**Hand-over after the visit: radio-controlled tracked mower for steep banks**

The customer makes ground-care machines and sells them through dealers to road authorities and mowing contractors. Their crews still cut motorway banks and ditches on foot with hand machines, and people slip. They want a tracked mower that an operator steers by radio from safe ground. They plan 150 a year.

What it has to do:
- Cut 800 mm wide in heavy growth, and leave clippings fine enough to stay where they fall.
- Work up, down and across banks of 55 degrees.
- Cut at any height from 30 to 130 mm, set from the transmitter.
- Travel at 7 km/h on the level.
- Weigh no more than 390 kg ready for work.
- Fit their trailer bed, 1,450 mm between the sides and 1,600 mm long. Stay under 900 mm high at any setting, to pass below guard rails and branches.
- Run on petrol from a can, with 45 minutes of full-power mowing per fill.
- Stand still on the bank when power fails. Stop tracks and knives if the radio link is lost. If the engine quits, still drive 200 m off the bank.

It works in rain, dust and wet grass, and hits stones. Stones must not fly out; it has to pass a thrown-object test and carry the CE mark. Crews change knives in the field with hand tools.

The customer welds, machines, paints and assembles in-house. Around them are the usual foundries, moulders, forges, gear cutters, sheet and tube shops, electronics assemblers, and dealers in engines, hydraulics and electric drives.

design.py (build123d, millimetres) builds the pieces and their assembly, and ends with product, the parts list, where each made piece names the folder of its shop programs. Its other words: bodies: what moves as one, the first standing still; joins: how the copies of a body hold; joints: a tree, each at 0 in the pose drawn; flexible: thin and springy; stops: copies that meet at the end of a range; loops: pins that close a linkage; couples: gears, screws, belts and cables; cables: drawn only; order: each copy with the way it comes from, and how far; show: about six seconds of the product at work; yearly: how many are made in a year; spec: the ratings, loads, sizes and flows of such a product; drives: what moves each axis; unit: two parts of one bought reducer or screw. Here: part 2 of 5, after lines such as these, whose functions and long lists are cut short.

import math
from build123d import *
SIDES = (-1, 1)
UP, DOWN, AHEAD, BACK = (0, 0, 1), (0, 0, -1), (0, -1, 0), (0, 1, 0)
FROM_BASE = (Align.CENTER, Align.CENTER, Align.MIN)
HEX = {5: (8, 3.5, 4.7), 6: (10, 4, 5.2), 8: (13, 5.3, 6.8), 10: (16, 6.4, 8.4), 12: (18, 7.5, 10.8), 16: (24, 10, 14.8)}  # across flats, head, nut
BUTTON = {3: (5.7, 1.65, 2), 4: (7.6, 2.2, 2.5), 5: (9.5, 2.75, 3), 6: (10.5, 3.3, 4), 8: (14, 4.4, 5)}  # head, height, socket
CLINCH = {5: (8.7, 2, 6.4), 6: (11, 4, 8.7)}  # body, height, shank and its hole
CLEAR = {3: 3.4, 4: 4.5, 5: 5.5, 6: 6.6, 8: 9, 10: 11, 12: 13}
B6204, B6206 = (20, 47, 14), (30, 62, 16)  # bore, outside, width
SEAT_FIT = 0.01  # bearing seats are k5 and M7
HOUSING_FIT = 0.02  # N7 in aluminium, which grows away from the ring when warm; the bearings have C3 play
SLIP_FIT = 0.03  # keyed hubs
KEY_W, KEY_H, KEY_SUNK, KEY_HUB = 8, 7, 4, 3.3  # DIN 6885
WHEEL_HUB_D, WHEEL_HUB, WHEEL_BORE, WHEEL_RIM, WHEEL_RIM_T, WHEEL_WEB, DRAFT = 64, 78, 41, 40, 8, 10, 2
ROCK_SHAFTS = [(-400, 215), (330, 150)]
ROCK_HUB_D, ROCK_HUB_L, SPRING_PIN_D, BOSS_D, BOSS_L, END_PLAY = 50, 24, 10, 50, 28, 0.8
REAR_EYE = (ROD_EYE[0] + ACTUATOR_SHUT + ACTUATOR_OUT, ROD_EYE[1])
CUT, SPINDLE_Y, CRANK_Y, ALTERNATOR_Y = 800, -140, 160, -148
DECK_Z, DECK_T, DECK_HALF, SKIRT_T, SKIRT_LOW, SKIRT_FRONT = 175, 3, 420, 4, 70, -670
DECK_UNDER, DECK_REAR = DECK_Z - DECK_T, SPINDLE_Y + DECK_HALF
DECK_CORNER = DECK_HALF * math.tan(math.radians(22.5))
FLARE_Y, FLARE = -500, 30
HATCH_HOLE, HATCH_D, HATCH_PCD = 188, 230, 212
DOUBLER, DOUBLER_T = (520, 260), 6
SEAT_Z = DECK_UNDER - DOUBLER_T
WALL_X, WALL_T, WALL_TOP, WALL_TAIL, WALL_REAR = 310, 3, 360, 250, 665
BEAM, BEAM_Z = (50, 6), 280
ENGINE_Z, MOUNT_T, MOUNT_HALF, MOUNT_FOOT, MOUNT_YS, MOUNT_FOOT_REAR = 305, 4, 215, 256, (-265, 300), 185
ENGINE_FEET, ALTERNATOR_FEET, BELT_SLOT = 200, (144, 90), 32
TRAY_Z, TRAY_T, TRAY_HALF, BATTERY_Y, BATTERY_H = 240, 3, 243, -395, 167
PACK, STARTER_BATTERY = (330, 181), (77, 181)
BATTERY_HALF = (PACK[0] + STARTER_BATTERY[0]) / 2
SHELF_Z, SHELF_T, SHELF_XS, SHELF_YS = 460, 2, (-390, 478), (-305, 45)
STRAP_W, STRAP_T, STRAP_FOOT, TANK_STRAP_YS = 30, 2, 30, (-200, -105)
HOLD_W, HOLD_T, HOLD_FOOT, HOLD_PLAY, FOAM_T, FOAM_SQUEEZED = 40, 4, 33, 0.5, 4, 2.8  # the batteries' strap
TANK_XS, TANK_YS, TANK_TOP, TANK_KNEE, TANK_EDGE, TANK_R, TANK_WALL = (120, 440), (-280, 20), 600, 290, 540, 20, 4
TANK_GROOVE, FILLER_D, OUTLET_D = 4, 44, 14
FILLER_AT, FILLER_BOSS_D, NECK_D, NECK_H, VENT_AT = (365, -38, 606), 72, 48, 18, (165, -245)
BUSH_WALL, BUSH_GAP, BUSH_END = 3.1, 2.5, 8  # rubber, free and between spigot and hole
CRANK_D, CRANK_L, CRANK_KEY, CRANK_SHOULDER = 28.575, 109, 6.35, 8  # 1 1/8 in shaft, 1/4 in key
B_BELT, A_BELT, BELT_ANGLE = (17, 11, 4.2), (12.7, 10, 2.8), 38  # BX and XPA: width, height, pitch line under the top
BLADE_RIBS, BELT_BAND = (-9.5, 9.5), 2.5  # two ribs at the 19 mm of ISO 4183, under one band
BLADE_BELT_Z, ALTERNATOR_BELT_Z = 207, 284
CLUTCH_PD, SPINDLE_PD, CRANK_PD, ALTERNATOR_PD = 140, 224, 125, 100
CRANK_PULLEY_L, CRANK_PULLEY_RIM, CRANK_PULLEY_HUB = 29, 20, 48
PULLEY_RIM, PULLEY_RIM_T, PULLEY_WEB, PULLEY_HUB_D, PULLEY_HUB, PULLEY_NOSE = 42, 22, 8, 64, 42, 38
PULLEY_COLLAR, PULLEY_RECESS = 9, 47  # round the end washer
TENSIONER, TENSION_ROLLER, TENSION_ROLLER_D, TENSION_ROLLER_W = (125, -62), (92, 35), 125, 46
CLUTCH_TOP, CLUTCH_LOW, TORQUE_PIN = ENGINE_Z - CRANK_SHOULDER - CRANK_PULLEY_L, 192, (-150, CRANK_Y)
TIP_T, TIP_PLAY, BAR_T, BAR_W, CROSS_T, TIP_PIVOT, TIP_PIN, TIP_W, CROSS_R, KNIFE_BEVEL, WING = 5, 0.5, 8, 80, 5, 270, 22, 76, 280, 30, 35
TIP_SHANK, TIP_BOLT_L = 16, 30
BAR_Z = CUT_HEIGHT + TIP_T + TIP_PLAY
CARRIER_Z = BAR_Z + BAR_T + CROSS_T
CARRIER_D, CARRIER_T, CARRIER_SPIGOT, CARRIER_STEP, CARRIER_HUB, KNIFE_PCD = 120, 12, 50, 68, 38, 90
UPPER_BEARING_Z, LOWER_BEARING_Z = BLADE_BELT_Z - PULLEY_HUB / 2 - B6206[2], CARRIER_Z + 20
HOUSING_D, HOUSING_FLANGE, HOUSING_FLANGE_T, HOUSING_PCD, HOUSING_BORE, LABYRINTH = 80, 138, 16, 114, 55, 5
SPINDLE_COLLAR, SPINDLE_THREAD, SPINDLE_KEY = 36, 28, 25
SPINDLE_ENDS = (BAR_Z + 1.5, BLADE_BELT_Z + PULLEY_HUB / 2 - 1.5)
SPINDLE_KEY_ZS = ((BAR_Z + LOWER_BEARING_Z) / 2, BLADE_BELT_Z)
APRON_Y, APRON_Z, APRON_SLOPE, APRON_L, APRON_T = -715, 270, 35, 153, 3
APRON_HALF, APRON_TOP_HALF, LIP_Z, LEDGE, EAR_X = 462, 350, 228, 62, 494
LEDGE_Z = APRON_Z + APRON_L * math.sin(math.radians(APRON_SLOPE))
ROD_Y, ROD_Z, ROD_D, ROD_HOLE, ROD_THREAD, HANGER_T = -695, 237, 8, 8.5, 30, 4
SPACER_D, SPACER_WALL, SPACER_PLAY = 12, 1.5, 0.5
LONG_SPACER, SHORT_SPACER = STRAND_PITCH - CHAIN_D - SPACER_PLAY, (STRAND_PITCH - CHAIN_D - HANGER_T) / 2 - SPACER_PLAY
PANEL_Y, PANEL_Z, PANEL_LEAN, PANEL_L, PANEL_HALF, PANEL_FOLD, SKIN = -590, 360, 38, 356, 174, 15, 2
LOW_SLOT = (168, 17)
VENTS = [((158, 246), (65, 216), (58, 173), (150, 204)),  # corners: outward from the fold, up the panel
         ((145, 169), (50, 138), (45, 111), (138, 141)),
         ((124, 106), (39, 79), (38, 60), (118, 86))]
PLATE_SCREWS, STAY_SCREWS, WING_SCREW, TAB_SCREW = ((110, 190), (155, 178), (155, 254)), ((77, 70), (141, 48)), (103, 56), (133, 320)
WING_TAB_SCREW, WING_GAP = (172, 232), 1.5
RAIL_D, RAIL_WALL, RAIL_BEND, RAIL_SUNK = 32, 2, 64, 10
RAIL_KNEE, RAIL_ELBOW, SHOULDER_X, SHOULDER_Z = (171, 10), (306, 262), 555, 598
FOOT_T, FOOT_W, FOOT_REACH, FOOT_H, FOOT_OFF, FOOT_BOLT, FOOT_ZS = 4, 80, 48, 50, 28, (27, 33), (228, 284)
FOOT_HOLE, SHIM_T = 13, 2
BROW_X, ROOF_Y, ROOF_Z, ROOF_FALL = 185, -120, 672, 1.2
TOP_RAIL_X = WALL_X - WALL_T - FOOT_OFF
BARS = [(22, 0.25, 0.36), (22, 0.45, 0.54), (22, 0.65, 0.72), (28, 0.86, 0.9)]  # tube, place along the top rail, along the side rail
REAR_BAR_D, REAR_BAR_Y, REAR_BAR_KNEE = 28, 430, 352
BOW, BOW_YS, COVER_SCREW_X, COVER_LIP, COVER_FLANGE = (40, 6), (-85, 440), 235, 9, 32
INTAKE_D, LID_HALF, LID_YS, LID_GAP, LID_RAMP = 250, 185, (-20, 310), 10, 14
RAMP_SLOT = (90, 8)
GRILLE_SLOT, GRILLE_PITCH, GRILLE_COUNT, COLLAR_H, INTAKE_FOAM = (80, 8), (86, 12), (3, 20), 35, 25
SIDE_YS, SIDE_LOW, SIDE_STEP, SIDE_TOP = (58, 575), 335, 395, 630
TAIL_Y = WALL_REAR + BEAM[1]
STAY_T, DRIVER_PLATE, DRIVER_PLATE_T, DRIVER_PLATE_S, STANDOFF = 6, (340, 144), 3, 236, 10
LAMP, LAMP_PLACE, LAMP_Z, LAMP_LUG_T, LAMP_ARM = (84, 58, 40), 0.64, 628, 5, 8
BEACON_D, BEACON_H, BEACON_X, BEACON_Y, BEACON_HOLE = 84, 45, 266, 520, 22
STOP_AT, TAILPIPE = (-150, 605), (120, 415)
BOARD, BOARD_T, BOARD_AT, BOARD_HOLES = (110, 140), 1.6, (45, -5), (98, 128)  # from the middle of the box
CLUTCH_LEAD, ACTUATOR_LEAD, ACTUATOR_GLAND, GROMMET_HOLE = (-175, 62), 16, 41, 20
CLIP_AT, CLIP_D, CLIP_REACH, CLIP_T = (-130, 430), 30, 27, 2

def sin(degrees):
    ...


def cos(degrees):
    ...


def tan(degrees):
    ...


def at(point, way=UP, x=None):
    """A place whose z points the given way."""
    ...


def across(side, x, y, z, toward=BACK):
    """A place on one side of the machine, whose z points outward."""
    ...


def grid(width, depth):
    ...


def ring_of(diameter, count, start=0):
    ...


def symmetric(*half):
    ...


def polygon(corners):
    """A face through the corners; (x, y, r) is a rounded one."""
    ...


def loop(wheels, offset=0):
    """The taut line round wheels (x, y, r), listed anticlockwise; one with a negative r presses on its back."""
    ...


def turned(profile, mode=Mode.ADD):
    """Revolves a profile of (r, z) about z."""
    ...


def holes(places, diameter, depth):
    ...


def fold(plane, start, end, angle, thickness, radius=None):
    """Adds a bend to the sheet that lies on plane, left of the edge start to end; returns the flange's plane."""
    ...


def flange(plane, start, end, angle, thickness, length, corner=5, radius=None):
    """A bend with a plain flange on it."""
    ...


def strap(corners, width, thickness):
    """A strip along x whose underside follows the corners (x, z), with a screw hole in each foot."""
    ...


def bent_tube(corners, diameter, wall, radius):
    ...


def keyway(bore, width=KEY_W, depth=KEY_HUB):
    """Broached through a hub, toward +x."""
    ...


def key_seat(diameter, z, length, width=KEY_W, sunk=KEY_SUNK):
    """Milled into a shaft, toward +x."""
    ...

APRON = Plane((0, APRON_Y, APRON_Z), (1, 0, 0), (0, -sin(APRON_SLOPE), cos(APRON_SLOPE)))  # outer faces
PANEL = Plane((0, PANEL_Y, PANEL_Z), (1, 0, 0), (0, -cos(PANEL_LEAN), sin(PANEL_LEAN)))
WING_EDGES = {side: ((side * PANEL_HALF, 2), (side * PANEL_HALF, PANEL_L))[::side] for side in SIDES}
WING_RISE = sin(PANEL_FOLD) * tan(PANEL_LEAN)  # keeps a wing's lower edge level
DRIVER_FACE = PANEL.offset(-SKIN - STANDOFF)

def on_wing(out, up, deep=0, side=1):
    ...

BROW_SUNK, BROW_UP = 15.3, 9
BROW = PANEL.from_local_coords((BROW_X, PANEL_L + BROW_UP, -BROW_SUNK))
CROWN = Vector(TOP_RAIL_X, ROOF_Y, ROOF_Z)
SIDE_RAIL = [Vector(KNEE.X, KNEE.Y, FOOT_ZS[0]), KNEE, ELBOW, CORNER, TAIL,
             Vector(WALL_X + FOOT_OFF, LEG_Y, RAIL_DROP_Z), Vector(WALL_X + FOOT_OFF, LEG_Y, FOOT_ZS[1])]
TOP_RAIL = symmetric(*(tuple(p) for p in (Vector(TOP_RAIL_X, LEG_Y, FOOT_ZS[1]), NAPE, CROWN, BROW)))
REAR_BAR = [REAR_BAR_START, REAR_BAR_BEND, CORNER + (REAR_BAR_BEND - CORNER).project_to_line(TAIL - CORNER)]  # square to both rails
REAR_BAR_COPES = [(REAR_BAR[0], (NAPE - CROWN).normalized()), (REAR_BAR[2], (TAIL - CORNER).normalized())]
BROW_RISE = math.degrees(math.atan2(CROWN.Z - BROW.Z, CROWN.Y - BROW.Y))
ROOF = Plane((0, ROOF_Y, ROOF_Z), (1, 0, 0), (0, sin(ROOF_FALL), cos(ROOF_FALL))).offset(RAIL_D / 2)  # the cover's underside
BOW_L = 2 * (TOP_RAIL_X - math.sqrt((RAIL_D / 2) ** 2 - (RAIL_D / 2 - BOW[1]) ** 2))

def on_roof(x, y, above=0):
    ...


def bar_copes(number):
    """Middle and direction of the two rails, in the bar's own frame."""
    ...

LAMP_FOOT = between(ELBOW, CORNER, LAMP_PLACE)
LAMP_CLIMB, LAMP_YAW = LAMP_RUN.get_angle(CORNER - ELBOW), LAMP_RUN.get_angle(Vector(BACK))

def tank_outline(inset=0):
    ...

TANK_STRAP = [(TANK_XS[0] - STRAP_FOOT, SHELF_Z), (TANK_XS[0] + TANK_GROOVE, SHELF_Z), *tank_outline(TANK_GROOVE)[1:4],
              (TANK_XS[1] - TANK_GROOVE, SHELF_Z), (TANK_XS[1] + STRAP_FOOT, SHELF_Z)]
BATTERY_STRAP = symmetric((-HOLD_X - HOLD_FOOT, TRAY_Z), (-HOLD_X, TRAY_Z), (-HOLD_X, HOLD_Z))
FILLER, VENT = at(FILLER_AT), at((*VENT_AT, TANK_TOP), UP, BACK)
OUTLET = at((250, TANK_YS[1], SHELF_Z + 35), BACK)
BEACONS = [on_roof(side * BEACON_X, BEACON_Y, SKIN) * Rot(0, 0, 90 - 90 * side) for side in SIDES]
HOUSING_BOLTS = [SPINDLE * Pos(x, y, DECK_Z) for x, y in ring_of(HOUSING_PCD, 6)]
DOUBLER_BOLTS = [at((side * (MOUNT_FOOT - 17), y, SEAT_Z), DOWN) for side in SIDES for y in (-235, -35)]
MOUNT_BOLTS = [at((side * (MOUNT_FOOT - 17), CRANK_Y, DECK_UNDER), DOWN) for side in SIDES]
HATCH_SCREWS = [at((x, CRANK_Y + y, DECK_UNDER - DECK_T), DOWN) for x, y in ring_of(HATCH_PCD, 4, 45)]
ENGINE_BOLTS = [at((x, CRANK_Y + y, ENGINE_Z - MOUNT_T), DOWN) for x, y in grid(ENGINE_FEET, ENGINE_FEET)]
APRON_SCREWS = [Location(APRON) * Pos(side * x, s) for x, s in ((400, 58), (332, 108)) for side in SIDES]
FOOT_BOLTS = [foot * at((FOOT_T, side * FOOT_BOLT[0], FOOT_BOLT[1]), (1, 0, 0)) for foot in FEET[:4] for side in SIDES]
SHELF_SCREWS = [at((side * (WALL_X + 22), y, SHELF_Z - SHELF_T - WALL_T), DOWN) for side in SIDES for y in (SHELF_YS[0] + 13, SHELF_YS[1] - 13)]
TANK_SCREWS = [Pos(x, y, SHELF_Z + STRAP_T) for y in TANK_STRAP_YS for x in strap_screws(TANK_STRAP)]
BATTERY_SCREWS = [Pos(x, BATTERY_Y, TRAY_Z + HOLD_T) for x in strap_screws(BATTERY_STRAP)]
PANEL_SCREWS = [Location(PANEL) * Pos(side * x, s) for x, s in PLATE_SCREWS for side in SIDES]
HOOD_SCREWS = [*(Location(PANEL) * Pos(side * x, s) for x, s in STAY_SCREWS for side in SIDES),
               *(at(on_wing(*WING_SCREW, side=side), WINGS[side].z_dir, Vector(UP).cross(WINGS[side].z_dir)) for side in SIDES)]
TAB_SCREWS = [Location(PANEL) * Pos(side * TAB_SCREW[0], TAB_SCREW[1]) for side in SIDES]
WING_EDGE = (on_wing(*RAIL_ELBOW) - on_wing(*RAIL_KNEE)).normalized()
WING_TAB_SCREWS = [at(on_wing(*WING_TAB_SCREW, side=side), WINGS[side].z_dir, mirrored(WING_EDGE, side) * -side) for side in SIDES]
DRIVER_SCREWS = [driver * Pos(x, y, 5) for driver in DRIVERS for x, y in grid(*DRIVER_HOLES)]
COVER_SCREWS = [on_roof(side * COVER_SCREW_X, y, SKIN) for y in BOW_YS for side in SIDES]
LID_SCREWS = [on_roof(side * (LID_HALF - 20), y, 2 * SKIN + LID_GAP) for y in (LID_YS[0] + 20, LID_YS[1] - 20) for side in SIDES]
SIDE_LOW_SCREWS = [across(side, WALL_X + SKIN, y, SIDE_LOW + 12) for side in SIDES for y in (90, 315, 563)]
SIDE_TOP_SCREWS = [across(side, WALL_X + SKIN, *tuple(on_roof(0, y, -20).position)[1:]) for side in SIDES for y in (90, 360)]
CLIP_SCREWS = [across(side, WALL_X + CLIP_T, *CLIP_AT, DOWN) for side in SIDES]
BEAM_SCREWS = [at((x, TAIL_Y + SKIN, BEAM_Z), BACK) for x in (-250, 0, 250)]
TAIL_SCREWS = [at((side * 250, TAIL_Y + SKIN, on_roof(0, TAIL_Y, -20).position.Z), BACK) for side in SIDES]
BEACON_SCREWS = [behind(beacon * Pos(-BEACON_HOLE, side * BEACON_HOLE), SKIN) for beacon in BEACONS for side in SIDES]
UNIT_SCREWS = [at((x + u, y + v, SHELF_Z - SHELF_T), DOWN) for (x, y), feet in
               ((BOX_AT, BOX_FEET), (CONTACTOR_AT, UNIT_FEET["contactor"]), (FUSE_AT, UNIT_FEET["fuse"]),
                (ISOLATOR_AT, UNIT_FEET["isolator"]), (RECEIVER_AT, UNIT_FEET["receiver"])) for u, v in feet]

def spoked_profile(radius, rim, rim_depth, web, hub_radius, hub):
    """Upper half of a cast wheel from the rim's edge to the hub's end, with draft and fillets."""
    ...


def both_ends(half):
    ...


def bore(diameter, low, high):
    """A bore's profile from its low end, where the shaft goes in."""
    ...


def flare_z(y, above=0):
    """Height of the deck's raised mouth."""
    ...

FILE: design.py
def make_deck_top():
    """Flat over the rotor; the mouth rises to the apron and turns back under it, and the rear folds down between the skirts."""
    plane, turn = Plane.XY.offset(DECK_UNDER), 180 - FLARE - APRON_SLOPE
    tail, tail_half = DECK_REAR - DECK_T, DECK_CORNER + DECK_T
    root, tip = (2 * DECK_T * tan(a / 2) for a in (FLARE, turn))
    rise = -APRON.offset(-APRON_T).to_local_coords((0, FLARE_Y, DECK_UNDER)).Z / sin(FLARE + APRON_SLOPE) - root - tip
    with BuildPart() as deck:
        with BuildSketch(plane):
            add(polygon(symmetric((DECK_HALF, FLARE_Y + root), (DECK_HALF, SPINDLE_Y + DECK_CORNER, 8), (tail_half, tail))))
            with Locations((0, SPINDLE_Y)):
                Circle(HOUSING_D / 2 + 0.2, mode=Mode.SUBTRACT)
            with Locations((0, CRANK_Y)):
                Circle(HATCH_HOLE / 2, mode=Mode.SUBTRACT)
        extrude(amount=DECK_T)
        mouth = fold(plane, (-DECK_HALF, FLARE_Y + root), (DECK_HALF, FLARE_Y + root), FLARE, DECK_T)
        with BuildSketch(mouth):
            Rectangle(2 * DECK_HALF, rise, align=(Align.CENTER, Align.MIN))
        extrude(amount=DECK_T)
        with BuildSketch(fold(mouth, (DECK_HALF, rise), (-DECK_HALF, rise), turn, DECK_T)):
            add(polygon(symmetric((DECK_HALF, 0), (DECK_HALF, 16), (DECK_HALF - 15, 38))))
        extrude(amount=DECK_T)
        flange(plane, (tail_half, tail), (-tail_half, tail), -90, DECK_T, DECK_UNDER - DECK_T - SKIRT_LOW, corner=2)
        holes(HOUSING_BOLTS + MOUNT_BOLTS + DOUBLER_BOLTS, CLEAR[8], 12)
        holes(APRON_SCREWS[:2] + HATCH_SCREWS, CLINCH[6][2], 8)
    return deck.part


def make_deck_doubler():
    """The spindle's seat. It is welded under the deck, and screwed through it to both feet of the engine mount."""
    with BuildPart() as doubler:
        with BuildSketch(Plane.XY.offset(SEAT_Z)):
            with Locations((0, SPINDLE_Y)):
                RectangleRounded(*DOUBLER, 25)
                Circle(HOUSING_D / 2 + 0.2, mode=Mode.SUBTRACT)
        extrude(amount=DOUBLER_T)
        holes(HOUSING_BOLTS + DOUBLER_BOLTS, CLEAR[8], 12)
    return doubler.part


def make_deck_hatch():
    """Under the clutch: with it off, the crank bolt is reached and both belts pass under the crankshaft."""
    with BuildPart() as hatch:
        with BuildSketch():
            Circle(HATCH_D / 2)
            with Locations(*ring_of(HATCH_PCD, 4, 45)):
                Circle(CLEAR[6] / 2, mode=Mode.SUBTRACT)
        extrude(amount=DECK_T)
    return hatch.part


SKIRT_PLANE = Plane.YZ.offset(DECK_HALF - SKIRT_T)


def make_right_skirt():
    corner = SPINDLE_Y + DECK_CORNER - 2 * SKIRT_T * tan(22.5)
    with BuildPart() as skirt:
        with BuildSketch(SKIRT_PLANE):
            add(polygon([(SKIRT_FRONT + 100, SKIRT_LOW, 60), (corner, SKIRT_LOW), (corner, DECK_UNDER), (FLARE_Y, DECK_UNDER),
                         (SKIRT_FRONT, flare_z(SKIRT_FRONT)), (SKIRT_FRONT, DECK_Z + 15, 40)]))
        extrude(amount=SKIRT_T)
        flange(SKIRT_PLANE, (corner, SKIRT_LOW), (corner, DECK_UNDER), -45, SKIRT_T, 2 * DECK_CORNER - 2 * SKIRT_T * tan(22.5), corner=5)
    return skirt.part


def make_left_skirt():
    return mirror(make_right_skirt(), Plane.YZ)


WALL_PLANE = Plane.YZ.offset(WALL_X - WALL_T)


def make_right_wall():
    """Stands on the deck, and carries the rock shafts, the shelf, the apron and the cage."""
    tab = [tuple(APRON.from_local_coords((0, s, -APRON_T - 2 * WALL_T)))[1:] for s in (126, 90)]
    top, (rock_y, rock_z) = SHELF_Z - SHELF_T - 2 * WALL_T, ROCK_SHAFTS[1]
    with BuildPart() as wall:
        with BuildSketch(WALL_PLANE):
            add(polygon([(FLARE_Y + DECK_T * tan(FLARE / 2), DECK_Z, 10), (rock_y - 90, DECK_Z, 30), (rock_y - 35, rock_z - 45, 30), (rock_y + 45, rock_z - 45, 30),
                         (rock_y + 140, WALL_TAIL, 60), (WALL_REAR, WALL_TAIL), (WALL_REAR, WALL_TOP, 10), (SHELF_YS[1] + 8, WALL_TOP, 6), (SHELF_YS[1], top),
                         (SHELF_YS[0], top), (SHELF_YS[0] - 55, WALL_TOP - 15, 20), (PANEL_Y + 5, WALL_TOP - 15), *tab, (tab[1][0], flare_z(tab[1][0], DECK_T))]))
            with Locations(*ROCK_SHAFTS):
                Circle(BOSS_D / 2 + 0.15, mode=Mode.SUBTRACT)
            with Locations(REAR_EYE):
                Circle(15, mode=Mode.SUBTRACT)  # the actuator's pin goes in here
            with Locations((REAR_EYE[0] + ACTUATOR_LEAD, REAR_EYE[1] - ACTUATOR_GLAND)):
                Circle(GROMMET_HOLE / 2, mode=Mode.SUBTRACT)  # the actuator's lead
            with Locations((-160, 325)):
                RectangleRounded(170, 170, 30, mode=Mode.SUBTRACT)  # hand hole
            with Locations((250, 275)):
                RectangleRounded(240, 80, 30, mode=Mode.SUBTRACT)
        extrude(amount=WALL_T)
        flange(WALL_PLANE, (SHELF_YS[1], top), (SHELF_YS[0], top), 90, WALL_T, 34)
        flange(WALL_PLANE, *tab, 90, WALL_T, 34)
        holes(FOOT_BOLTS, CLEAR[8], 12)
        holes(SHELF_SCREWS, CLEAR[6], 8)
        holes(APRON_SCREWS[2:] + SIDE_LOW_SCREWS + CLIP_SCREWS, CLINCH[6][2], 8)
    return wall.part


def make_left_wall():
    return mirror(make_right_wall(), Plane.YZ)


def make_rear_beam():
    with BuildPart() as beam:
        Box(2 * WALL_X, *BEAM[::-1])
        holes([at((screw.position.X, 0, 0), BACK) for screw in BEAM_SCREWS], 6, BEAM[1])  # M6
    return beam.part


MOUNT_PLANE = Plane.XY.offset(ENGINE_Z - MOUNT_T)


def make_engine_mount():
    """A hat section over the belts; the alternator slides in slots to tighten its belt."""
    half, leg, (front, rear) = MOUNT_HALF - 2 * MOUNT_T, ENGINE_Z - DECK_Z - 4 * MOUNT_T, MOUNT_YS
    with BuildPart() as mount:
        with BuildSketch(MOUNT_PLANE):
            add(polygon(symmetric((half, front), (half, rear))))
            with Locations((0, CRANK_Y)):
                Circle(50, mode=Mode.SUBTRACT)
            with Locations((0, ALTERNATOR_Y)):
                SlotCenterToCenter(BELT_SLOT, ALTERNATOR_PD + 12, rotation=90, mode=Mode.SUBTRACT)
                with Locations(*grid(*ALTERNATOR_FEET)):
                    SlotCenterToCenter(BELT_SLOT, CLEAR[8], rotation=90, mode=Mode.SUBTRACT)
            with Locations(TENSIONER, TORQUE_PIN):
                Circle(CLEAR[10] / 2, mode=Mode.SUBTRACT)
            with Locations(CLUTCH_LEAD):
                Circle(GROMMET_HOLE / 2, mode=Mode.SUBTRACT)  # the clutch's lead comes up here
        extrude(amount=MOUNT_T)
        for side in SIDES:
            plane = fold(MOUNT_PLANE, *((side * half, front), (side * half, rear))[::side], -90, MOUNT_T)
            with BuildSketch(plane):
                add(polygon([(-side * y, *rest) for y, *rest in ((front, 0), (rear, 0), (rear, 35, 10), (MOUNT_FOOT_REAR, leg), (front, leg))]))
                with Locations((side * 140, leg / 2), (-side * 70, leg / 2)):
                    RectangleRounded(160, leg - 56, 20, mode=Mode.SUBTRACT)  # the belts are reached here
            extrude(amount=MOUNT_T)
            flange(plane, *((-side * front, leg), (-side * MOUNT_FOOT_REAR, leg))[::side], 90, MOUNT_T, MOUNT_FOOT - MOUNT_HALF - MOUNT_T)
        holes(ENGINE_BOLTS, CLEAR[10], 10)
        holes(MOUNT_BOLTS + DOUBLER_BOLTS, CLEAR[8], 18)
    return mount.part


TRAY_PLANE = Plane((0, BATTERY_Y, TRAY_Z - TRAY_T))


def make_battery_tray():
    """Bridges the front rock shaft on four legs."""
    half, deep = TRAY_HALF - 2 * TRAY_T, PACK[1] / 2 + 0.3 - TRAY_T
    with BuildPart() as tray:
        with BuildSketch(TRAY_PLANE):
            Rectangle(2 * half, 2 * deep)
            with GridLocations(150, 0, 2, 1):
                RectangleRounded(90, 110, 20, mode=Mode.SUBTRACT)
        extrude(amount=TRAY_T)
        for side in SIDES:
            flange(TRAY_PLANE, (side * BATTERY_HALF, side * deep), (-side * BATTERY_HALF, side * deep), 90, TRAY_T, 22)
            for near, far in ((-deep + 6, -32), (24, deep - 6)):
                flange(TRAY_PLANE, *((side * half, near), (side * half, far))[::side], -90, TRAY_T, TRAY_Z - DECK_Z - 2 * TRAY_T, corner=2)
        holes(BATTERY_SCREWS, CLINCH[6][2], 8)
    return tray.part


def make_battery_strap():
    with BuildPart() as part:
        strap(BATTERY_STRAP, HOLD_W, HOLD_T)
    return part.part


def make_tank_strap():
    with BuildPart() as part:
        strap(TANK_STRAP, STRAP_W, STRAP_T)
    return part.part


SHELF_PLANE = Plane.XY.offset(SHELF_Z - SHELF_T)


def make_shelf():
    """Ties the walls together, and carries the tank and the switchgear."""
    (left, right), (front, rear) = SHELF_XS, SHELF_YS
    with BuildPart() as shelf:
        with BuildSketch(SHELF_PLANE):
            add(polygon([(left, front, 10), (right, front), (right, rear), (left, rear, 10)]))
            with Locations((0, CRANK_Y)):
                Circle(192, mode=Mode.SUBTRACT)  # round the engine
            with Locations((-30, -165)):
                SlotOverall(90, 44, rotation=90, mode=Mode.SUBTRACT)  # the alternator's warm air, its plus lead and the CAN lead
        extrude(amount=SHELF_T)
        flange(SHELF_PLANE, (-235, front), (235, front), -90, SHELF_T, 18)
        flange(SHELF_PLANE, (right, front), (right, rear), 90, SHELF_T, 20)
        holes(SHELF_SCREWS + TANK_SCREWS, CLINCH[6][2], 6)
        holes(UNIT_SCREWS, CLEAR[5], 6)
    return shelf.part


def tank_body(inset=0):
    """Two grooves run round it: they stiffen it, and the straps lie in them. A boss lifts the filler over its ceiling."""
    floor, ramp = STRAP_W / 2 + 0.3 + inset * tan(22.5), TANK_GROOVE
    stations = [(TANK_YS[0] + inset, 0), *((y + v, deep) for y in TANK_STRAP_YS for v, deep in symmetric((-floor - ramp, 0), (-floor, TANK_GROOVE))), (TANK_YS[1] - inset, 0)]
    with BuildPart() as body:
        loft([Plane.XZ.offset(-y) * polygon([(*c, TANK_R + 4 - inset - deep) for c in tank_outline(inset + deep)]) for y, deep in stations], ruled=True)
        fillet(body.edges().group_by(Axis.Y)[0] + body.edges().group_by(Axis.Y)[-1], TANK_R - inset)
        with BuildSketch(Plane.XY.offset(FILLER_AT[2] - inset)):
            with Locations(FILLER_AT[:2]):
                Circle(FILLER_BOSS_D / 2 - inset)
        extrude(amount=TANK_EDGE - FILLER_AT[2], taper=-DRAFT)
        fillet(body.edges(Select.NEW), 5 + inset)
        fillet(body.edges().group_by(Axis.Z)[-1], 8 - inset)
    return body.part


def make_fuel_tank():
    """Takes 10 litres. It breathes at two opposite corners, through cap and vent valve."""
    outside, room = tank_body(), tank_body(TANK_WALL)
    with BuildPart() as tank:
        add(outside)
        add(room, mode=Mode.SUBTRACT)
        holes([FILLER], FILLER_D, 2 * TANK_WALL)
        holes([OUTLET, VENT], OUTLET_D + 2 * BUSH_GAP, 2 * TANK_WALL)
    return tank.part


# ================================================================ blade drive
def groove(pitch_diameter, belt, z=0):
    """A V groove from its lower lip to its upper; the belt's back lies flush with the rim."""
    rim, depth = pitch_diameter / 2 + belt[2], belt[1] + 4
    floor = belt[0] / 2 - depth * tan(BELT_ANGLE / 2)
    return [(rim, z - belt[0] / 2), (rim - depth, z - floor), (rim - depth, z + floor), (rim, z + belt[0] / 2)]


def blade_grooves(pitch_diameter, z=0):
    return [corner for rib in BLADE_RIBS for corner in groove(pitch_diameter, B_BELT, z + rib)]


def spindle_end(end, collar):
    """From one end of the spindle to its collar: hub seat, then bearing seat."""
    way, hub, seat = math.copysign(1, collar - end), (B6206[0] - SLIP_FIT) / 2, (B6206[0] + SEAT_FIT) / 2
    step = collar - way * (B6206[2] - 1)
    return [(hub - 1, end), (hub, end + way), (hub, step - way), (seat, step), (seat, collar), (SPINDLE_COLLAR / 2, collar)]


SPINDLE_LOWER, SPINDLE_UPPER = spindle_end(SPINDLE_ENDS[0], LOWER_BEARING_Z + B6206[2]), spindle_end(SPINDLE_ENDS[1], UPPER_BEARING_Z)


def tapped_end(end, way):
    """An M12 hole in a shaft's end, from the drill's point outward."""
    drilled = SPINDLE_THREAD + 6
    return [(0, end + way * (drilled + 5.1 / tan(70))), (5.1, end + way * drilled), (5.1, end + way * SPINDLE_THREAD), (6, end + way * SPINDLE_THREAD), (6, end)]


def make_spindle():
    with BuildPart() as spindle:
        turned([*tapped_end(SPINDLE_ENDS[0], 1), *SPINDLE_LOWER, *SPINDLE_UPPER[::-1], *tapped_end(SPINDLE_ENDS[1], -1)[::-1]])
        for z in SPINDLE_KEY_ZS:
            key_seat(B6206[0], z, SPINDLE_KEY)
    return spindle.part


HOUSING_TOP, HOUSING_LOW, HOUSING_SEAT = UPPER_BEARING_Z + B6206[2], LOWER_BEARING_Z - LABYRINTH, (B6206[1] - HOUSING_FIT) / 2
HOUSING_UPPER = [(HOUSING_D / 2 - 1, HOUSING_TOP), (HOUSING_D / 2, HOUSING_TOP - 1), (HOUSING_D / 2, SEAT_Z),
                 (HOUSING_FLANGE / 2 - 0.5, SEAT_Z), (HOUSING_FLANGE / 2, SEAT_Z - 0.5)]
HOUSING_LOWER = [(HOUSING_D / 2 - 1, HOUSING_LOW), (HOUSING_D / 2, HOUSING_LOW + 1), (HOUSING_D / 2, SEAT_Z - HOUSING_FLANGE_T - 8),
                 (HOUSING_D / 2 + 8, SEAT_Z - HOUSING_FLANGE_T), (HOUSING_FLANGE / 2 - 0.5, SEAT_Z - HOUSING_FLANGE_T),
                 (HOUSING_FLANGE / 2, SEAT_Z - HOUSING_FLANGE_T + 0.5)]
HOUSING_UPPER_BORE = [(HOUSING_SEAT + 0.5, HOUSING_TOP), (HOUSING_SEAT, HOUSING_TOP - 1), (HOUSING_SEAT, UPPER_BEARING_Z), (HOUSING_BORE / 2, UPPER_BEARING_Z)]
HOUSING_LOWER_BORE = [(CARRIER_STEP / 2 + 1, HOUSING_LOW), (CARRIER_STEP / 2 + 1, LOWER_BEARING_Z), (HOUSING_SEAT + 0.5, LOWER_BEARING_Z),
                      (HOUSING_SEAT, LOWER_BEARING_Z + 1), (HOUSING_SEAT, LOWER_BEARING_Z + B6206[2]), (HOUSING_BORE / 2, LOWER_BEARING_Z + B6206[2])]


def make_spindle_housing():
    with BuildPart() as housing:
        turned([*HOUSING_LOWER, *HOUSING_UPPER[::-1], *HOUSING_UPPER_BORE, *HOUSING_LOWER_BORE[::-1]])
        with Locations(*((x, y, SEAT_Z) for x, y in ring_of(HOUSING_PCD, 6))):
            Hole(8 / 2)  # M8
    return housing.part


CARRIER_UPPER = [(CARRIER_HUB / 2, LOWER_BEARING_Z), (CARRIER_HUB / 2, LOWER_BEARING_Z - 1.5), (CARRIER_STEP / 2, LOWER_BEARING_Z - 1.5),
                 (CARRIER_STEP / 2, CARRIER_Z + CARRIER_T), (CARRIER_D / 2 - 1, CARRIER_Z + CARRIER_T), (CARRIER_D / 2, CARRIER_Z + CARRIER_T - 1)]
CARRIER_LOWER = [(CARRIER_SPIGOT / 2 - 1, BAR_Z), (CARRIER_SPIGOT / 2, BAR_Z + 1), (CARRIER_SPIGOT / 2, CARRIER_Z),
                 (CARRIER_D / 2 - 1, CARRIER_Z), (CARRIER_D / 2, CARRIER_Z + 1)]
CARRIER_BORE = [(B6206[0] / 2 + 0.5, LOWER_BEARING_Z), (B6206[0] / 2, LOWER_BEARING_Z - 0.5), (B6206[0] / 2, BAR_Z)]


def make_knife_carrier():
    """Its step runs inside the housing's mouth as a labyrinth."""
    with BuildPart() as carrier:
        turned([*CARRIER_BORE, *CARRIER_LOWER, *CARRIER_UPPER[::-1]])
        keyway(B6206[0])
        with Locations(*((x, y, CARRIER_Z) for x, y in ring_of(KNIFE_PCD, 2))):
            Hole(12 / 2)  # M12
    return carrier.part


PULLEY_R = SPINDLE_PD / 2 + B_BELT[2]
PULLEY_TOP = PULLEY_HUB / 2 + PULLEY_COLLAR
PULLEY_UPPER, PULLEY_LOWER = (spoked_profile(PULLEY_R, PULLEY_RIM, PULLEY_RIM_T, PULLEY_WEB, PULLEY_HUB_D / 2, 2 * end) for end in (PULLEY_TOP, PULLEY_HUB / 2))
PULLEY_POCKET = [(PULLEY_RECESS / 2, PULLEY_TOP), (PULLEY_RECESS / 2, PULLEY_HUB / 2)]
PULLEY_NOSE_STEP = [(PULLEY_NOSE / 2, -PULLEY_HUB / 2), (PULLEY_NOSE / 2, 1.5 - PULLEY_HUB / 2), (PULLEY_HUB_D / 2, 1.5 - PULLEY_HUB / 2)]


def make_spindle_pulley():
    lower = [(r, -z, *rest) for r, z, *rest in PULLEY_LOWER[-2::-1]]
    rim = [(PULLEY_R, -PULLEY_RIM / 2), *blade_grooves(SPINDLE_PD), (PULLEY_R, PULLEY_RIM / 2)]
    with BuildPart() as pulley:
        turned([*bore(B6206[0], -PULLEY_HUB / 2, PULLEY_HUB / 2)[::-1], *PULLEY_NOSE_STEP, *lower, *rim, *PULLEY_UPPER, *PULLEY_POCKET])
        keyway(B6206[0])
    return pulley.part


CRANK_PULLEY_R, CRANK_BELT = CRANK_PD / 2 + A_BELT[2], ALTERNATOR_BELT_Z - CLUTCH_TOP
CRANK_PULLEY_LOWER = [(CRANK_PULLEY_HUB / 2, 0), (CRANK_PULLEY_HUB / 2, CRANK_BELT - CRANK_PULLEY_RIM / 2), (CRANK_PULLEY_R, CRANK_BELT - CRANK_PULLEY_RIM / 2)]
CRANK_PULLEY_UPPER = [(CRANK_PULLEY_HUB / 2, CRANK_PULLEY_L), (CRANK_PULLEY_HUB / 2, CRANK_BELT + CRANK_PULLEY_RIM / 2), (CRANK_PULLEY_R, CRANK_BELT + CRANK_PULLEY_RIM / 2)]
CRANK_PULLEY_BORE = [(CRANK_D / 2 + 0.5, CRANK_PULLEY_L), (CRANK_D / 2, CRANK_PULLEY_L - 0.5), (CRANK_D / 2, 0)]


def make_crank_pulley():
    with BuildPart() as pulley:
        turned([*CRANK_PULLEY_BORE, *CRANK_PULLEY_LOWER, *groove(CRANK_PD, A_BELT, CRANK_BELT), *CRANK_PULLEY_UPPER[::-1]])
        keyway(CRANK_D, CRANK_KEY)
    return pulley.part


def knife_middle():
    Circle(CARRIER_SPIGOT / 2 + 0.15, mode=Mode.SUBTRACT)
    with Locations(*ring_of(KNIFE_PCD, 2)):
        Circle(CLEAR[12] / 2, mode=Mode.SUBTRACT)


def make_knife_bar():
    with BuildPart() as bar:
        with BuildSketch():
            add(Face(loop([(-TIP_PIVOT, 0, 30), (0, 0, BAR_W / 2 + 6), (TIP_PIVOT, 0, 30), (0, 0, BAR_W / 2 + 6)])))
            knife_middle()
            with Locations(*ring_of(2 * TIP_PIVOT, 2)):
                Circle(TIP_SHANK / 2 + 0.1, mode=Mode.SUBTRACT)  # pilots the blade bolt's plain shank
        extrude(amount=BAR_T)
    return bar.part


KNIFE_BEND = 13
TIP_L = math.sqrt((CUT / 2) ** 2 - (TIP_W / 2 + 6) ** 2) - TIP_PIVOT
TIP_EDGES = [((20, -TIP_W / 2), (TIP_L + 5, -TIP_W / 2))]  # the rotor turns clockwise from above
CROSS_EDGES = [((side * TIP_W / 2, side * (CROSS_R - 140)), (side * TIP_W / 2, side * (CROSS_R + 5))) for side in SIDES]


def bevel(edge, thickness):
    """Grinds a cutting edge; the steel lies left of its direction."""
    start, end = (Vector(p) for p in edge)
    way = (end - start).normalized()
    wedge = polygon([(0, 0), (2 * thickness / tan(KNIFE_BEVEL), 2 * thickness), (0, 2 * thickness)])
    extrude(Plane(start, Vector(UP).cross(way), way) * wedge, (end - start).length, dir=way, mode=Mode.SUBTRACT)


def knife_tip_blank():
    back = TIP_W / 2 - 22
    with BuildPart() as tip:
        with BuildSketch():
            add(polygon([(-28, -27, 26), (25, -27), (40, -TIP_W / 2), (TIP_L, -TIP_W / 2), (TIP_L, back), (55, back), (25, 27, 20), (-28, 27, 26)]))
            Circle(TIP_PIN / 2 + 0.15, mode=Mode.SUBTRACT)
        extrude(amount=TIP_T)
        flange(Plane.XY, (TIP_L, back), (55, back), WING, TIP_T, 24, corner=8, radius=KNIFE_BEND)  # lift wing
    return tip.part


def make_knife_tip():
    """Swings back on its bolt when it strikes a stone."""
    blank = knife_tip_blank()
    with BuildPart() as tip:
        add(blank)
        bevel(TIP_EDGES[0], TIP_T)
    return tip.part


def cross_knife_blank():
    back = 22 - TIP_W / 2
    arm = [(27, 30), (27, CROSS_R - 135), (TIP_W / 2, CROSS_R - 120), (TIP_W / 2, CROSS_R), (back, CROSS_R), (back, CROSS_R - 80), (-27, CROSS_R - 110, 20), (-27, 30)]
    with BuildPart() as knife:
        with BuildSketch():
            add(polygon([*arm, *((-x, -y, *r) for x, y, *r in arm)]))
            Circle(CARRIER_D / 2 + 2)
            knife_middle()
        extrude(amount=CROSS_T)
        for side in SIDES:
            flange(Plane.XY, (side * back, side * CROSS_R), (side * back, side * (CROSS_R - 80)), WING, CROSS_T, 24, corner=8, radius=KNIFE_BEND)
    return knife.part


def make_cross_knife():
    """The upper knife chops the clippings again."""
    blank = cross_knife_blank()
    with BuildPart() as knife:
        add(blank)
        for edge in CROSS_EDGES:
            bevel(edge, CROSS_T)
    return knife.part


# ================================================================ apron
def make_apron():
    """Slope, lip with two ears for the chain rod, and a ledge under the hood."""
    plane = APRON.offset(-APRON_T)
    low, high = 2 * APRON_T * tan((90 - APRON_SLOPE) / 2), APRON_L - 2 * APRON_T * tan(APRON_SLOPE / 2)
    drop, rod, neck, ear = APRON_Z - low - LIP_Z, APRON_Z - low - ROD_Z, (4, 26), EAR_X - 2 * APRON_T
    with BuildPart() as apron:
        with BuildSketch(plane):
            add(polygon(symmetric((APRON_HALF, low), (APRON_HALF, low + 12), (APRON_TOP_HALF, high))))
        extrude(amount=APRON_T)
        flange(plane, (WALL_X - 2, high), (2 - WALL_X, high), -APRON_SLOPE, APRON_T, LEDGE)
        lip = fold(plane, (-APRON_HALF, low), (APRON_HALF, low), APRON_SLOPE - 90, APRON_T)
        with BuildSketch(lip):
            add(polygon(symmetric((APRON_HALF, 0), (APRON_HALF, neck[0]), (ear, neck[0]), (ear, neck[1]), (APRON_HALF, neck[1], 3), (APRON_HALF, drop, 4))))
        extrude(amount=APRON_T)
        for side in SIDES:
            with BuildSketch(fold(lip, *((side * ear, neck[0]), (side * ear, neck[1]))[::side], -90, APRON_T)):
                add(polygon([(-side * v, *rest) for v, *rest in ((neck[0], 0), (neck[1], 0), (rod + 12, 10, 6), (rod + 12, 33, 10), (neck[0], 33, 10))]))
            extrude(amount=APRON_T)
        holes([across(side, EAR_X, ROD_Y, ROD_Z) for side in SIDES], ROD_HOLE, 2 * APRON_T)
        holes(APRON_SCREWS, CLEAR[6], 2 * APRON_T)
    return apron.part


def make_rod_hanger():
    back = APRON_Y + APRON_T - ROD_Y
    with BuildPart() as hanger:
        with BuildSketch():
            add(polygon([(back, -8.5), (10, -8.5, 8), (10, 10, 8), (back, 22)]))
            Circle(ROD_HOLE / 2, mode=Mode.SUBTRACT)
        extrude(amount=HANGER_T / 2, both=True)
    return hanger.part


def chain_spacer(length):
    """Keeps the strands at their pitch across a bank."""
    with BuildPart() as spacer:
        with BuildSketch():
            Circle(SPACER_D / 2)
            Circle(SPACER_D / 2 - SPACER_WALL, mode=Mode.SUBTRACT)
        extrude(amount=length / 2, both=True)
    return spacer.part


def make_long_spacer():
    return chain_spacer(LONG_SPACER)


def make_short_spacer():
    return chain_spacer(SHORT_SPACER)


CHAIN_ROD = [(-EAR_X - 14, 0, 0), (EAR_X + 9, 0, 0), (EAR_X + 24, 0, -22)]
ROD_BEND = 12


def make_chain_rod():
    """M8 at the left end, a handle at the right."""
    with BuildPart() as rod:
        bent_tube(CHAIN_ROD, ROD_D, 0, ROD_BEND)
    return rod.part


STAY_PLANE = PANEL.offset(-SKIN - STAY_T)


def make_hood_stay():
    """Leans on the apron's ledge, behind the front panel."""
    foot = (LEDGE_Z - STAY_PLANE.origin.Z) / cos(PANEL_LEAN)
    with BuildPart() as stay:
        with BuildSketch(STAY_PLANE):
            add(polygon(symmetric((LOW_SLOT[0] / 2 + 12, 45, 10), (LOW_SLOT[0] / 2 + 12, foot), (160, foot), (160, 62, 10), (90, 88, 10))))
        extrude(amount=STAY_T)
        holes(HOOD_SCREWS[:4], 6, 10)  # M6
    return stay.part


def make_wing_stay():
    screw = Plane(HOOD_SCREWS[-1]).offset(-SKIN - STAY_T)
    foot = (LEDGE_Z - screw.origin.Z) / screw.y_dir.Z
    with BuildPart() as stay:
        with BuildSketch():
            add(polygon(symmetric((18, foot), (18, 14, 10))))
            Circle(6 / 2, mode=Mode.SUBTRACT)  # M6
        extrude(amount=STAY_T)
    return stay.part

# ================================================================ hood
def make_front_panel():
    """A flat middle and two wings with slanted vents, which end at the rails. It comes off for the batteries."""
    plane = PANEL.offset(-SKIN)
    run = (Vector(RAIL_ELBOW) - Vector(RAIL_KNEE)).normalized()
    edge = Vector(RAIL_KNEE) + Vector(-run.Y, run.X) * (math.sqrt((RAIL_D / 2) ** 2 - (RAIL_SUNK - SKIN) ** 2) + WING_GAP)
    low = edge + run * ((2 + WING_RISE * edge.X - edge.Y) / (run.Y - WING_RISE * run.X) + 30)
    high = edge + run * (math.dist(RAIL_KNEE, RAIL_ELBOW) - 6)
    wing = [(0, 2), (low.X - 18, 2 + WING_RISE * (low.X - 18)), (low.X, low.Y), (high.X, high.Y), (16, PANEL_L), (0, PANEL_L)]
    with BuildPart() as panel:
        with BuildSketch(plane):
            add(polygon(symmetric((LOW_SLOT[0] / 2, LOW_SLOT[1], 2), (LOW_SLOT[0] / 2, 2), (PANEL_HALF, 2), (PANEL_HALF, PANEL_L))))
        extrude(amount=SKIN)
        for side in SIDES:
            with BuildSketch(fold(plane, *WING_EDGES[side], -PANEL_FOLD, SKIN)):
                add(polygon([(-side * up, out) for out, up in wing]))
                for vent in VENTS:
                    add(polygon([(-side * up, out, 3) for out, up in vent]), mode=Mode.SUBTRACT)
            extrude(amount=SKIN)
        holes(PANEL_SCREWS + HOOD_SCREWS + TAB_SCREWS + WING_TAB_SCREWS, CLEAR[6], 2 * SKIN)
    return panel.part


def rail_tab(reach, sunk):
    """Behind the front panel, from a screw to a rail whose middle is reach away and sunk under the panel's face."""
    with BuildPart() as tab:
        with BuildSketch():
            add(polygon(symmetric((14, -10, 8), (14, reach - math.sqrt((RAIL_D / 2) ** 2 - (sunk - SKIN - STAY_T) ** 2)))))
            Circle(6 / 2, mode=Mode.SUBTRACT)  # M6
        extrude(amount=STAY_T)
    return tab.part


def make_panel_tab():
    return rail_tab(PANEL_L + BROW_UP - TAB_SCREW[1], BROW_SUNK)


def make_wing_tab():
    return rail_tab((on_wing(*RAIL_KNEE) - on_wing(*WING_TAB_SCREW)).cross(WING_EDGE).length, RAIL_SUNK)


def make_right_side_rail():
    with BuildPart() as rail:
        bent_tube(SIDE_RAIL, RAIL_D, RAIL_WALL, RAIL_BEND)
    return rail.part


def make_left_side_rail():
    return mirror(make_right_side_rail(), Plane.YZ)


def make_top_rail():
    with BuildPart() as rail:
        bent_tube(TOP_RAIL, RAIL_D, RAIL_WALL, RAIL_BEND)
    return rail.part


def shoulder_bar(number):
    """A tube coped to the rails at both ends."""
    diameter, copes = BARS[number][0], bar_copes(number)
    with BuildPart() as bar:
        with BuildSketch():
            Circle(diameter / 2)
            Circle(diameter / 2 - RAIL_WALL, mode=Mode.SUBTRACT)
        extrude(amount=copes[1][0].Z)
        holes([at(*cope) for cope in copes], RAIL_D, 2 * RAIL_D)
    return bar.part


def make_first_bar():
    return shoulder_bar(0)


def make_second_bar():
    return shoulder_bar(1)


def make_third_bar():
    return shoulder_bar(2)


def make_fourth_bar():
    return shoulder_bar(3)


def make_right_rear_bar():
    with BuildPart() as bar:
        bent_tube(REAR_BAR, REAR_BAR_D, RAIL_WALL, RAIL_BEND)
        holes([at(*cope) for cope in REAR_BAR_COPES], RAIL_D, 2 * RAIL_D)
    return bar.part


def make_left_rear_bar():
    return mirror(make_right_rear_bar(), Plane.YZ)


FOOT_PLANE = Plane.XY.offset(-FOOT_T)


def make_cage_foot():
    """An angle between a leg of the cage and a wall."""
    with BuildPart() as foot:
        with BuildSketch(FOOT_PLANE):
            add(polygon([(2 * FOOT_T, -FOOT_W / 2), (FOOT_REACH, -FOOT_W / 2, 16), (FOOT_REACH, FOOT_W / 2, 16), (2 * FOOT_T, FOOT_W / 2)]))
            with Locations((FOOT_OFF - SHIM_T + 4, 0)):
                Circle(3, mode=Mode.SUBTRACT)  # vents and drains the tube
        extrude(amount=FOOT_T)
        flange(FOOT_PLANE, (2 * FOOT_T, FOOT_W / 2), (2 * FOOT_T, -FOOT_W / 2), 90, FOOT_T, FOOT_H - FOOT_T, corner=8)
        holes([at((0, side * FOOT_BOLT[0], FOOT_BOLT[1]), (1, 0, 0)) for side in SIDES], FOOT_HOLE, 2 * FOOT_T)
    return foot.part


def make_foot_shim():
    """Drops over the loose bolts, into the gap that lets the cage down over the walls."""
    with BuildPart() as shim:
        with BuildSketch():
            with Locations((0, 2 * FOOT_T)):
                RectangleRounded(FOOT_W, FOOT_H - 2 * FOOT_T, 4, align=(Align.CENTER, Align.MIN))
            with GridLocations(2 * FOOT_BOLT[0], 0, 2, 1):
                SlotCenterToCenter(2 * FOOT_BOLT[1], CLEAR[8], rotation=90, mode=Mode.SUBTRACT)
        extrude(amount=SHIM_T)
    return shim.part


def make_roof_bow():
    with BuildPart() as bow:
        Box(BOW_L, *BOW)
        with GridLocations(2 * COVER_SCREW_X, 0, 2, 1):
            Hole(6 / 2)  # M6
    return bow.part


def make_lamp_lug():
    foot = LAMP_FOOT.Z - LAMP_Z + RAIL_D / 2 / cos(LAMP_CLIMB)
    with BuildPart() as lug:
        with BuildSketch():
            add(polygon([(-22, foot - 22 * tan(LAMP_CLIMB)), (22, foot + 22 * tan(LAMP_CLIMB)), (15, 22, 10), (-15, 22, 10)]))
            Circle(CLEAR[8] / 2, mode=Mode.SUBTRACT)
        extrude(amount=LAMP_LUG_T / 2, both=True)
    return lug.part


def make_top_cover():
    """Lies on the top rail: a sloping brow with a lip, then the roof."""
    turn = BROW_RISE + ROOF_FALL
    front, half = -(RAIL_D / 2 - SKIN) * tan(turn / 2), WALL_X - 2 * SKIN
    rear = (TAIL_Y - ROOF.origin.Y) / cos(ROOF_FALL) - SKIN * (1 / cos(ROOF_FALL) + tan(45 - ROOF_FALL / 2))
    brow_l = math.hypot(CROWN.Y - BROW.Y, CROWN.Z - BROW.Z) + RAIL_D / 2 - front
    with BuildPart() as cover:
        with BuildSketch(ROOF):
            add(polygon(symmetric((TOP_RAIL_X, front), (TOP_RAIL_X, front + 12), (half, front + 90), (half, rear))))
            with Locations((0, CRANK_Y - ROOF_Y)):
                Circle(INTAKE_D / 2, mode=Mode.SUBTRACT)  # the engine's cooling air
        extrude(amount=SKIN)
        brow = fold(ROOF, (-TOP_RAIL_X, front), (TOP_RAIL_X, front), -turn, SKIN)
        with BuildSketch(brow):
            add(polygon(symmetric((TOP_RAIL_X, 0), (BROW_X + 8, brow_l - 50), (BROW_X - 25, brow_l))))
        extrude(amount=SKIN)
        flange(brow, (BROW_X - 25, brow_l), (25 - BROW_X, brow_l), BROW_RISE - 90, SKIN, COVER_LIP, corner=3)
        for side in SIDES:
            flange(ROOF, *((side * half, SIDE_YS[0] - ROOF_Y), (side * half, SIDE_STEP - ROOF_Y))[::side], -90, SKIN, COVER_FLANGE)
        flange(ROOF, (half - 6, rear), (6 - half, rear), ROOF_FALL - 90, SKIN, COVER_FLANGE)
        holes(COVER_SCREWS, CLEAR[6], 6)
        holes(BEACON_SCREWS, CLEAR[5], 6)
        holes([beacon * Pos(-BEACON_HOLE - 8, 0) for beacon in BEACONS], 14, 6)
        holes(SIDE_TOP_SCREWS + TAIL_SCREWS + [screw * Pos(0, 0, -LID_GAP) for screw in LID_SCREWS], CLINCH[6][2], 6)
    return cover.part


def make_intake_collar():
    """Leads from the roof to the foam ring on the engine's shroud, so that the fan draws only outside air."""
    with BuildPart() as collar:
        with BuildSketch():
            Circle(INTAKE_D / 2 + SKIN)
            Circle(INTAKE_D / 2, mode=Mode.SUBTRACT)
        extrude(amount=COLLAR_H)
    return collar.part


LID_PLANE = ROOF.offset(SKIN + LID_GAP)


def make_intake_lid():
    """Stands off the roof; its grille of 375 cm2 keeps sticks and fingers out of the engine's fan."""
    front, rear = (y - ROOF_Y for y in LID_YS)
    ramp = (LID_GAP - 1) / sin(LID_RAMP)
    with BuildPart() as lid:
        with BuildSketch(LID_PLANE):
            add(polygon(symmetric((LID_HALF, front), (LID_HALF, rear, 20))))
            with Locations((0, CRANK_Y - ROOF_Y)):
                with GridLocations(*GRILLE_PITCH, *GRILLE_COUNT):
                    SlotOverall(*GRILLE_SLOT, mode=Mode.SUBTRACT)
        extrude(amount=SKIN)
        with BuildSketch(flange(LID_PLANE, (-LID_HALF, front), (LID_HALF, front), -LID_RAMP, SKIN, ramp, corner=15)):
            with Locations((0, ramp / 2)):
                SlotOverall(*RAMP_SLOT)
        extrude(amount=SKIN, mode=Mode.SUBTRACT)
        holes(LID_SCREWS, CLEAR[6], 6)
    return lid.part


def make_side_panel():
    front, rear = SIDE_YS
    eaves = [on_roof(0, y, -5).position.Z for y in (SIDE_STEP, front)]
    with BuildPart() as panel:
        with BuildSketch(Plane.YZ):
            add(polygon([(front, SIDE_LOW, 6), (rear, SIDE_LOW, 6), (rear, SIDE_TOP, 6), (SIDE_STEP + 15, SIDE_TOP, 6), (SIDE_STEP, eaves[0], 6), (front, eaves[1], 6)]))
            with Locations(((front + rear) / 2, 515)):
                with GridLocations(38, 0, 11, 1):
                    SlotOverall(170, 11, rotation=65, mode=Mode.SUBTRACT)
            with Locations(*((s.position.Y, s.position.Z) for s in SIDE_LOW_SCREWS[:3] + SIDE_TOP_SCREWS[:2])):
                Circle(CLEAR[6] / 2, mode=Mode.SUBTRACT)
        extrude(amount=SKIN / 2, both=True)
    return panel.part


TAIL_PLANE = Plane((0, TAIL_Y, 0), (-1, 0, 0), BACK)


def make_rear_panel():
    half, low, high = WALL_X - SKIN, BEAM_Z - BEAM[0] / 2, on_roof(0, TAIL_Y, -5).position.Z
    with BuildPart() as panel:
        with BuildSketch(TAIL_PLANE):
            add(polygon(symmetric((half, low, 8), (half, high, 8))))
            with Locations((0, 515)):
                with GridLocations(180, 20, 3, 4):
                    SlotOverall(150, 10, mode=Mode.SUBTRACT)
            with Locations((-TAILPIPE[0], TAILPIPE[1])):
                Circle(26, mode=Mode.SUBTRACT)
            with Locations((-STOP_AT[0], STOP_AT[1])):
                Circle(22.3 / 2, mode=Mode.SUBTRACT)  # IEC 60947 22 mm panel hole
        extrude(amount=SKIN)
        for side in SIDES:
            flange(TAIL_PLANE, *((side * half, WALL_TOP + 4), (side * half, SIDE_TOP))[::side], -90, SKIN, TAIL_Y - SIDE_YS[1] - 6)
        holes(BEAM_SCREWS + TAIL_SCREWS, CLEAR[6], 6)
    return panel.part


def make_driver_plate():
    """Spreads the drivers' heat, behind the front panel."""
    with BuildPart() as plate:
        with BuildSketch(DRIVER_FACE):
            with Locations((0, DRIVER_PLATE_S)):
                RectangleRounded(*DRIVER_PLATE, 8)
        extrude(amount=DRIVER_PLATE_T)
        holes(PANEL_SCREWS, CLINCH[6][2], 20)
        holes(DRIVER_SCREWS, CLINCH[5][2], 20)
    return plate.part


def make_control_board():
    with BuildPart() as board:
        with BuildSketch():
            Rectangle(*BOARD)
            with Locations(*grid(*BOARD_HOLES)):
                Circle(3.2 / 2, mode=Mode.SUBTRACT)
        extrude(amount=BOARD_T)
    return board.part


# ================================================================ standard parts
def hexagon(flats, height):
    """With both ends chamfered, standing on z = 0."""
    r, lift = flats / 2, flats * 0.06
    with BuildSketch() as section:
        RegularPolygon(r, 6, major_radius=False)
    extrude(section.sketch, height)
    turned([(0, 0), (r - 0.1, 0), (1.17 * r, lift), (1.17 * r, height - lift), (r - 0.1, height), (0, height)], Mode.INTERSECT)


def shank(diameter, length):
    turned([(0, 0), (diameter / 2, 0), (diameter / 2, 0.6 - length), (diameter / 2 - 0.6, -length), (0, -length)])


def hex_socket(flats, top, depth):
    with BuildSketch(Plane.XY.offset(top)) as socket:
        RegularPolygon(flats / 2, 6, major_radius=False)
    extrude(socket.sketch, -depth, mode=Mode.SUBTRACT)


def hex_bolt(size, length):
    with BuildPart() as bolt:
        hexagon(*HEX[size][:2])
        shank(size, length)
    return bolt.part


def button_screw(size, length):
    head, height, socket = BUTTON[size]
    with BuildPart() as screw:
        turned([(0, 0), (head / 2, 0), (head / 2, 0.2 * height), (0.4 * head, 0.62 * height), (0.24 * head, height), (0, height)])
        shank(size, length)
        hex_socket(socket, height, 0.6 * height)
    return screw.part


def cap_screw(size, length, head, socket):
    with BuildPart() as screw:
        turned([(0, 0), (head / 2, 0), (head / 2, size - 0.6), (head / 2 - 0.6, size), (0, size)])
        shank(size, length)
        hex_socket(socket, size, 0.6 * size)
    return screw.part


def make_weld_nut():
    with BuildPart() as body:
        hexagon(14, 6.5)
        Hole(8 / 2)
    return body.part


def nut(size, nylon=0):
    flats, _, height = HEX[size]
    with BuildPart() as body:
        hexagon(flats, height)
        if nylon:
            turned([(0, height), (0.47 * flats, height), (0.4 * flats, height + nylon), (0, height + nylon)])
        Hole(size / 2)
    return body.part


def clinch_nut(size):
    body, height, spigot = CLINCH[size]
    with BuildPart() as part:
        turned([(size / 2, -0.9), (spigot / 2, -0.9), (spigot / 2, 0), (body / 2, 0), (body / 2, height), (size / 2, height)])
    return part.part


def ring(inside, outside, width, edge=0):
    with BuildPart() as part:
        Cylinder(outside / 2, width, align=FROM_BASE)
        Hole(inside / 2)
        if edge:
            chamfer(part.edges().filter_by(GeomType.CIRCLE), edge)
    return part.part


def inner_ring(size):
    return ring(size[0], size[0] + 0.32 * (size[1] - size[0]), size[2], 0.5)


def outer_ring(size):
    """With its balls and seals."""
    inside, width = size[0] / 2 + 0.16 * (size[1] - size[0]) + 0.05, size[2]
    land = size[1] / 2 - 0.15 * (size[1] - size[0])
    half = [(inside, width / 2 - 0.3), (land, width / 2 - 0.3), (land, width / 2), (size[1] / 2 - 0.5, width / 2), (size[1] / 2, width / 2 - 0.5)]
    with BuildPart() as part:
        turned([(r, z + width / 2) for r, z in both_ends(half)])
    return part.part


def flanged_bush(inside, outside, length, rim):
    wall = (outside - inside) / 2
    with BuildPart() as bush:
        turned([(inside / 2, wall - length), (outside / 2 - 0.3, wall - length), (outside / 2, wall - length + 0.8), (outside / 2, 0),
                (rim / 2, 0), (rim / 2, wall), (inside / 2, wall, 0.8 * wall)])
    return bush.part


def shoulder_screw(diameter, length, size, thread, head, height):
    """The shoulder is f9."""
    with BuildPart() as screw:
        turned([(0, 0), (diameter / 2 - 0.02, 0), (diameter / 2 - 0.02, length), (head / 2, length), (head / 2, length + height - 0.6),
                (head / 2 - 0.6, length + height), (0, length + height)])
        shank(size, thread)
        if height > 5:
            hex_socket(diameter / 2, length + height, 0.6 * height)
        else:
            with Locations((0, head / 2, length), (0, -head / 2, length)):
                Box(head, 6, height, align=FROM_BASE, mode=Mode.SUBTRACT)  # spanner flats
    return screw.part


def spring_pin():
    with BuildPart() as pin:
        Cylinder(SPRING_PIN_D / 2, ROCK_HUB_D)
        chamfer(pin.edges().filter_by(GeomType.CIRCLE), 0.7)
        Hole(SPRING_PIN_D / 2 - 2)
        Box(1, SPRING_PIN_D, ROCK_HUB_D, align=(Align.CENTER, Align.MAX, Align.CENTER), mode=Mode.SUBTRACT)
    return pin.part


def key(length, width=KEY_W, height=KEY_H):
    with BuildPart() as part:
        with BuildSketch():
            SlotOverall(length, width)
        extrude(amount=height)
    return part.part


def make_gland():
    with BuildPart() as gland:
        hexagon(19, 3.5)
        turned([(0, -8), (8, -8), (8, 0), (7.6, 0), (7.6, 5.5), (10.6, 5.5), (10.6, 19), (7.6, 25), (0, 25)])
        Hole(10 / 2)
    return gland.part


def grommet(panel):
    hole, rim = GROMMET_HOLE / 2, GROMMET_HOLE / 2 + 1.25
    with BuildPart() as part:
        turned([(r, z - panel / 2, *edge) for r, z, *edge in both_ends([(hole, panel / 2), (rim, panel / 2), (rim, panel / 2 + 2, 1), (5, panel / 2 + 2, 1)])])
    return part.part


def make_cable_clip():
    with BuildPart() as clip:
        with BuildSketch(Plane.XZ):
            add(polygon([(-8, 0), (CLIP_REACH, 0), (CLIP_REACH, CLIP_T), (-8, CLIP_T)]))
            with Locations((CLIP_REACH, CLIP_D / 2 + CLIP_T)):
                Circle(CLIP_D / 2 + CLIP_T)
                Circle(CLIP_D / 2, mode=Mode.SUBTRACT)
        extrude(amount=7.5, both=True)
        holes([(0, 0)], CLEAR[6], CLIP_T)
    return clip.part


def make_output_seal():
    """Its oil lip and dust lip are drawn as they sit on the shaft."""
    lip, seat = OUTPUT_BEARING[0] / 2 - 0.05, OUTPUT_BEARING[1] / 2
    with BuildPart() as seal:
        turned([(seat, 0), (seat, 7), (lip + 1.5, 7), (lip, 6.7), (lip, 6.3), (lip + 1.5, 5), (lip, 2), (lip + 1.6, 0.4), (lip + 2.5, 0.4),
                (lip + 2.5, 5), (seat - 2, 5), (seat - 2, 0)])
    return seal.part
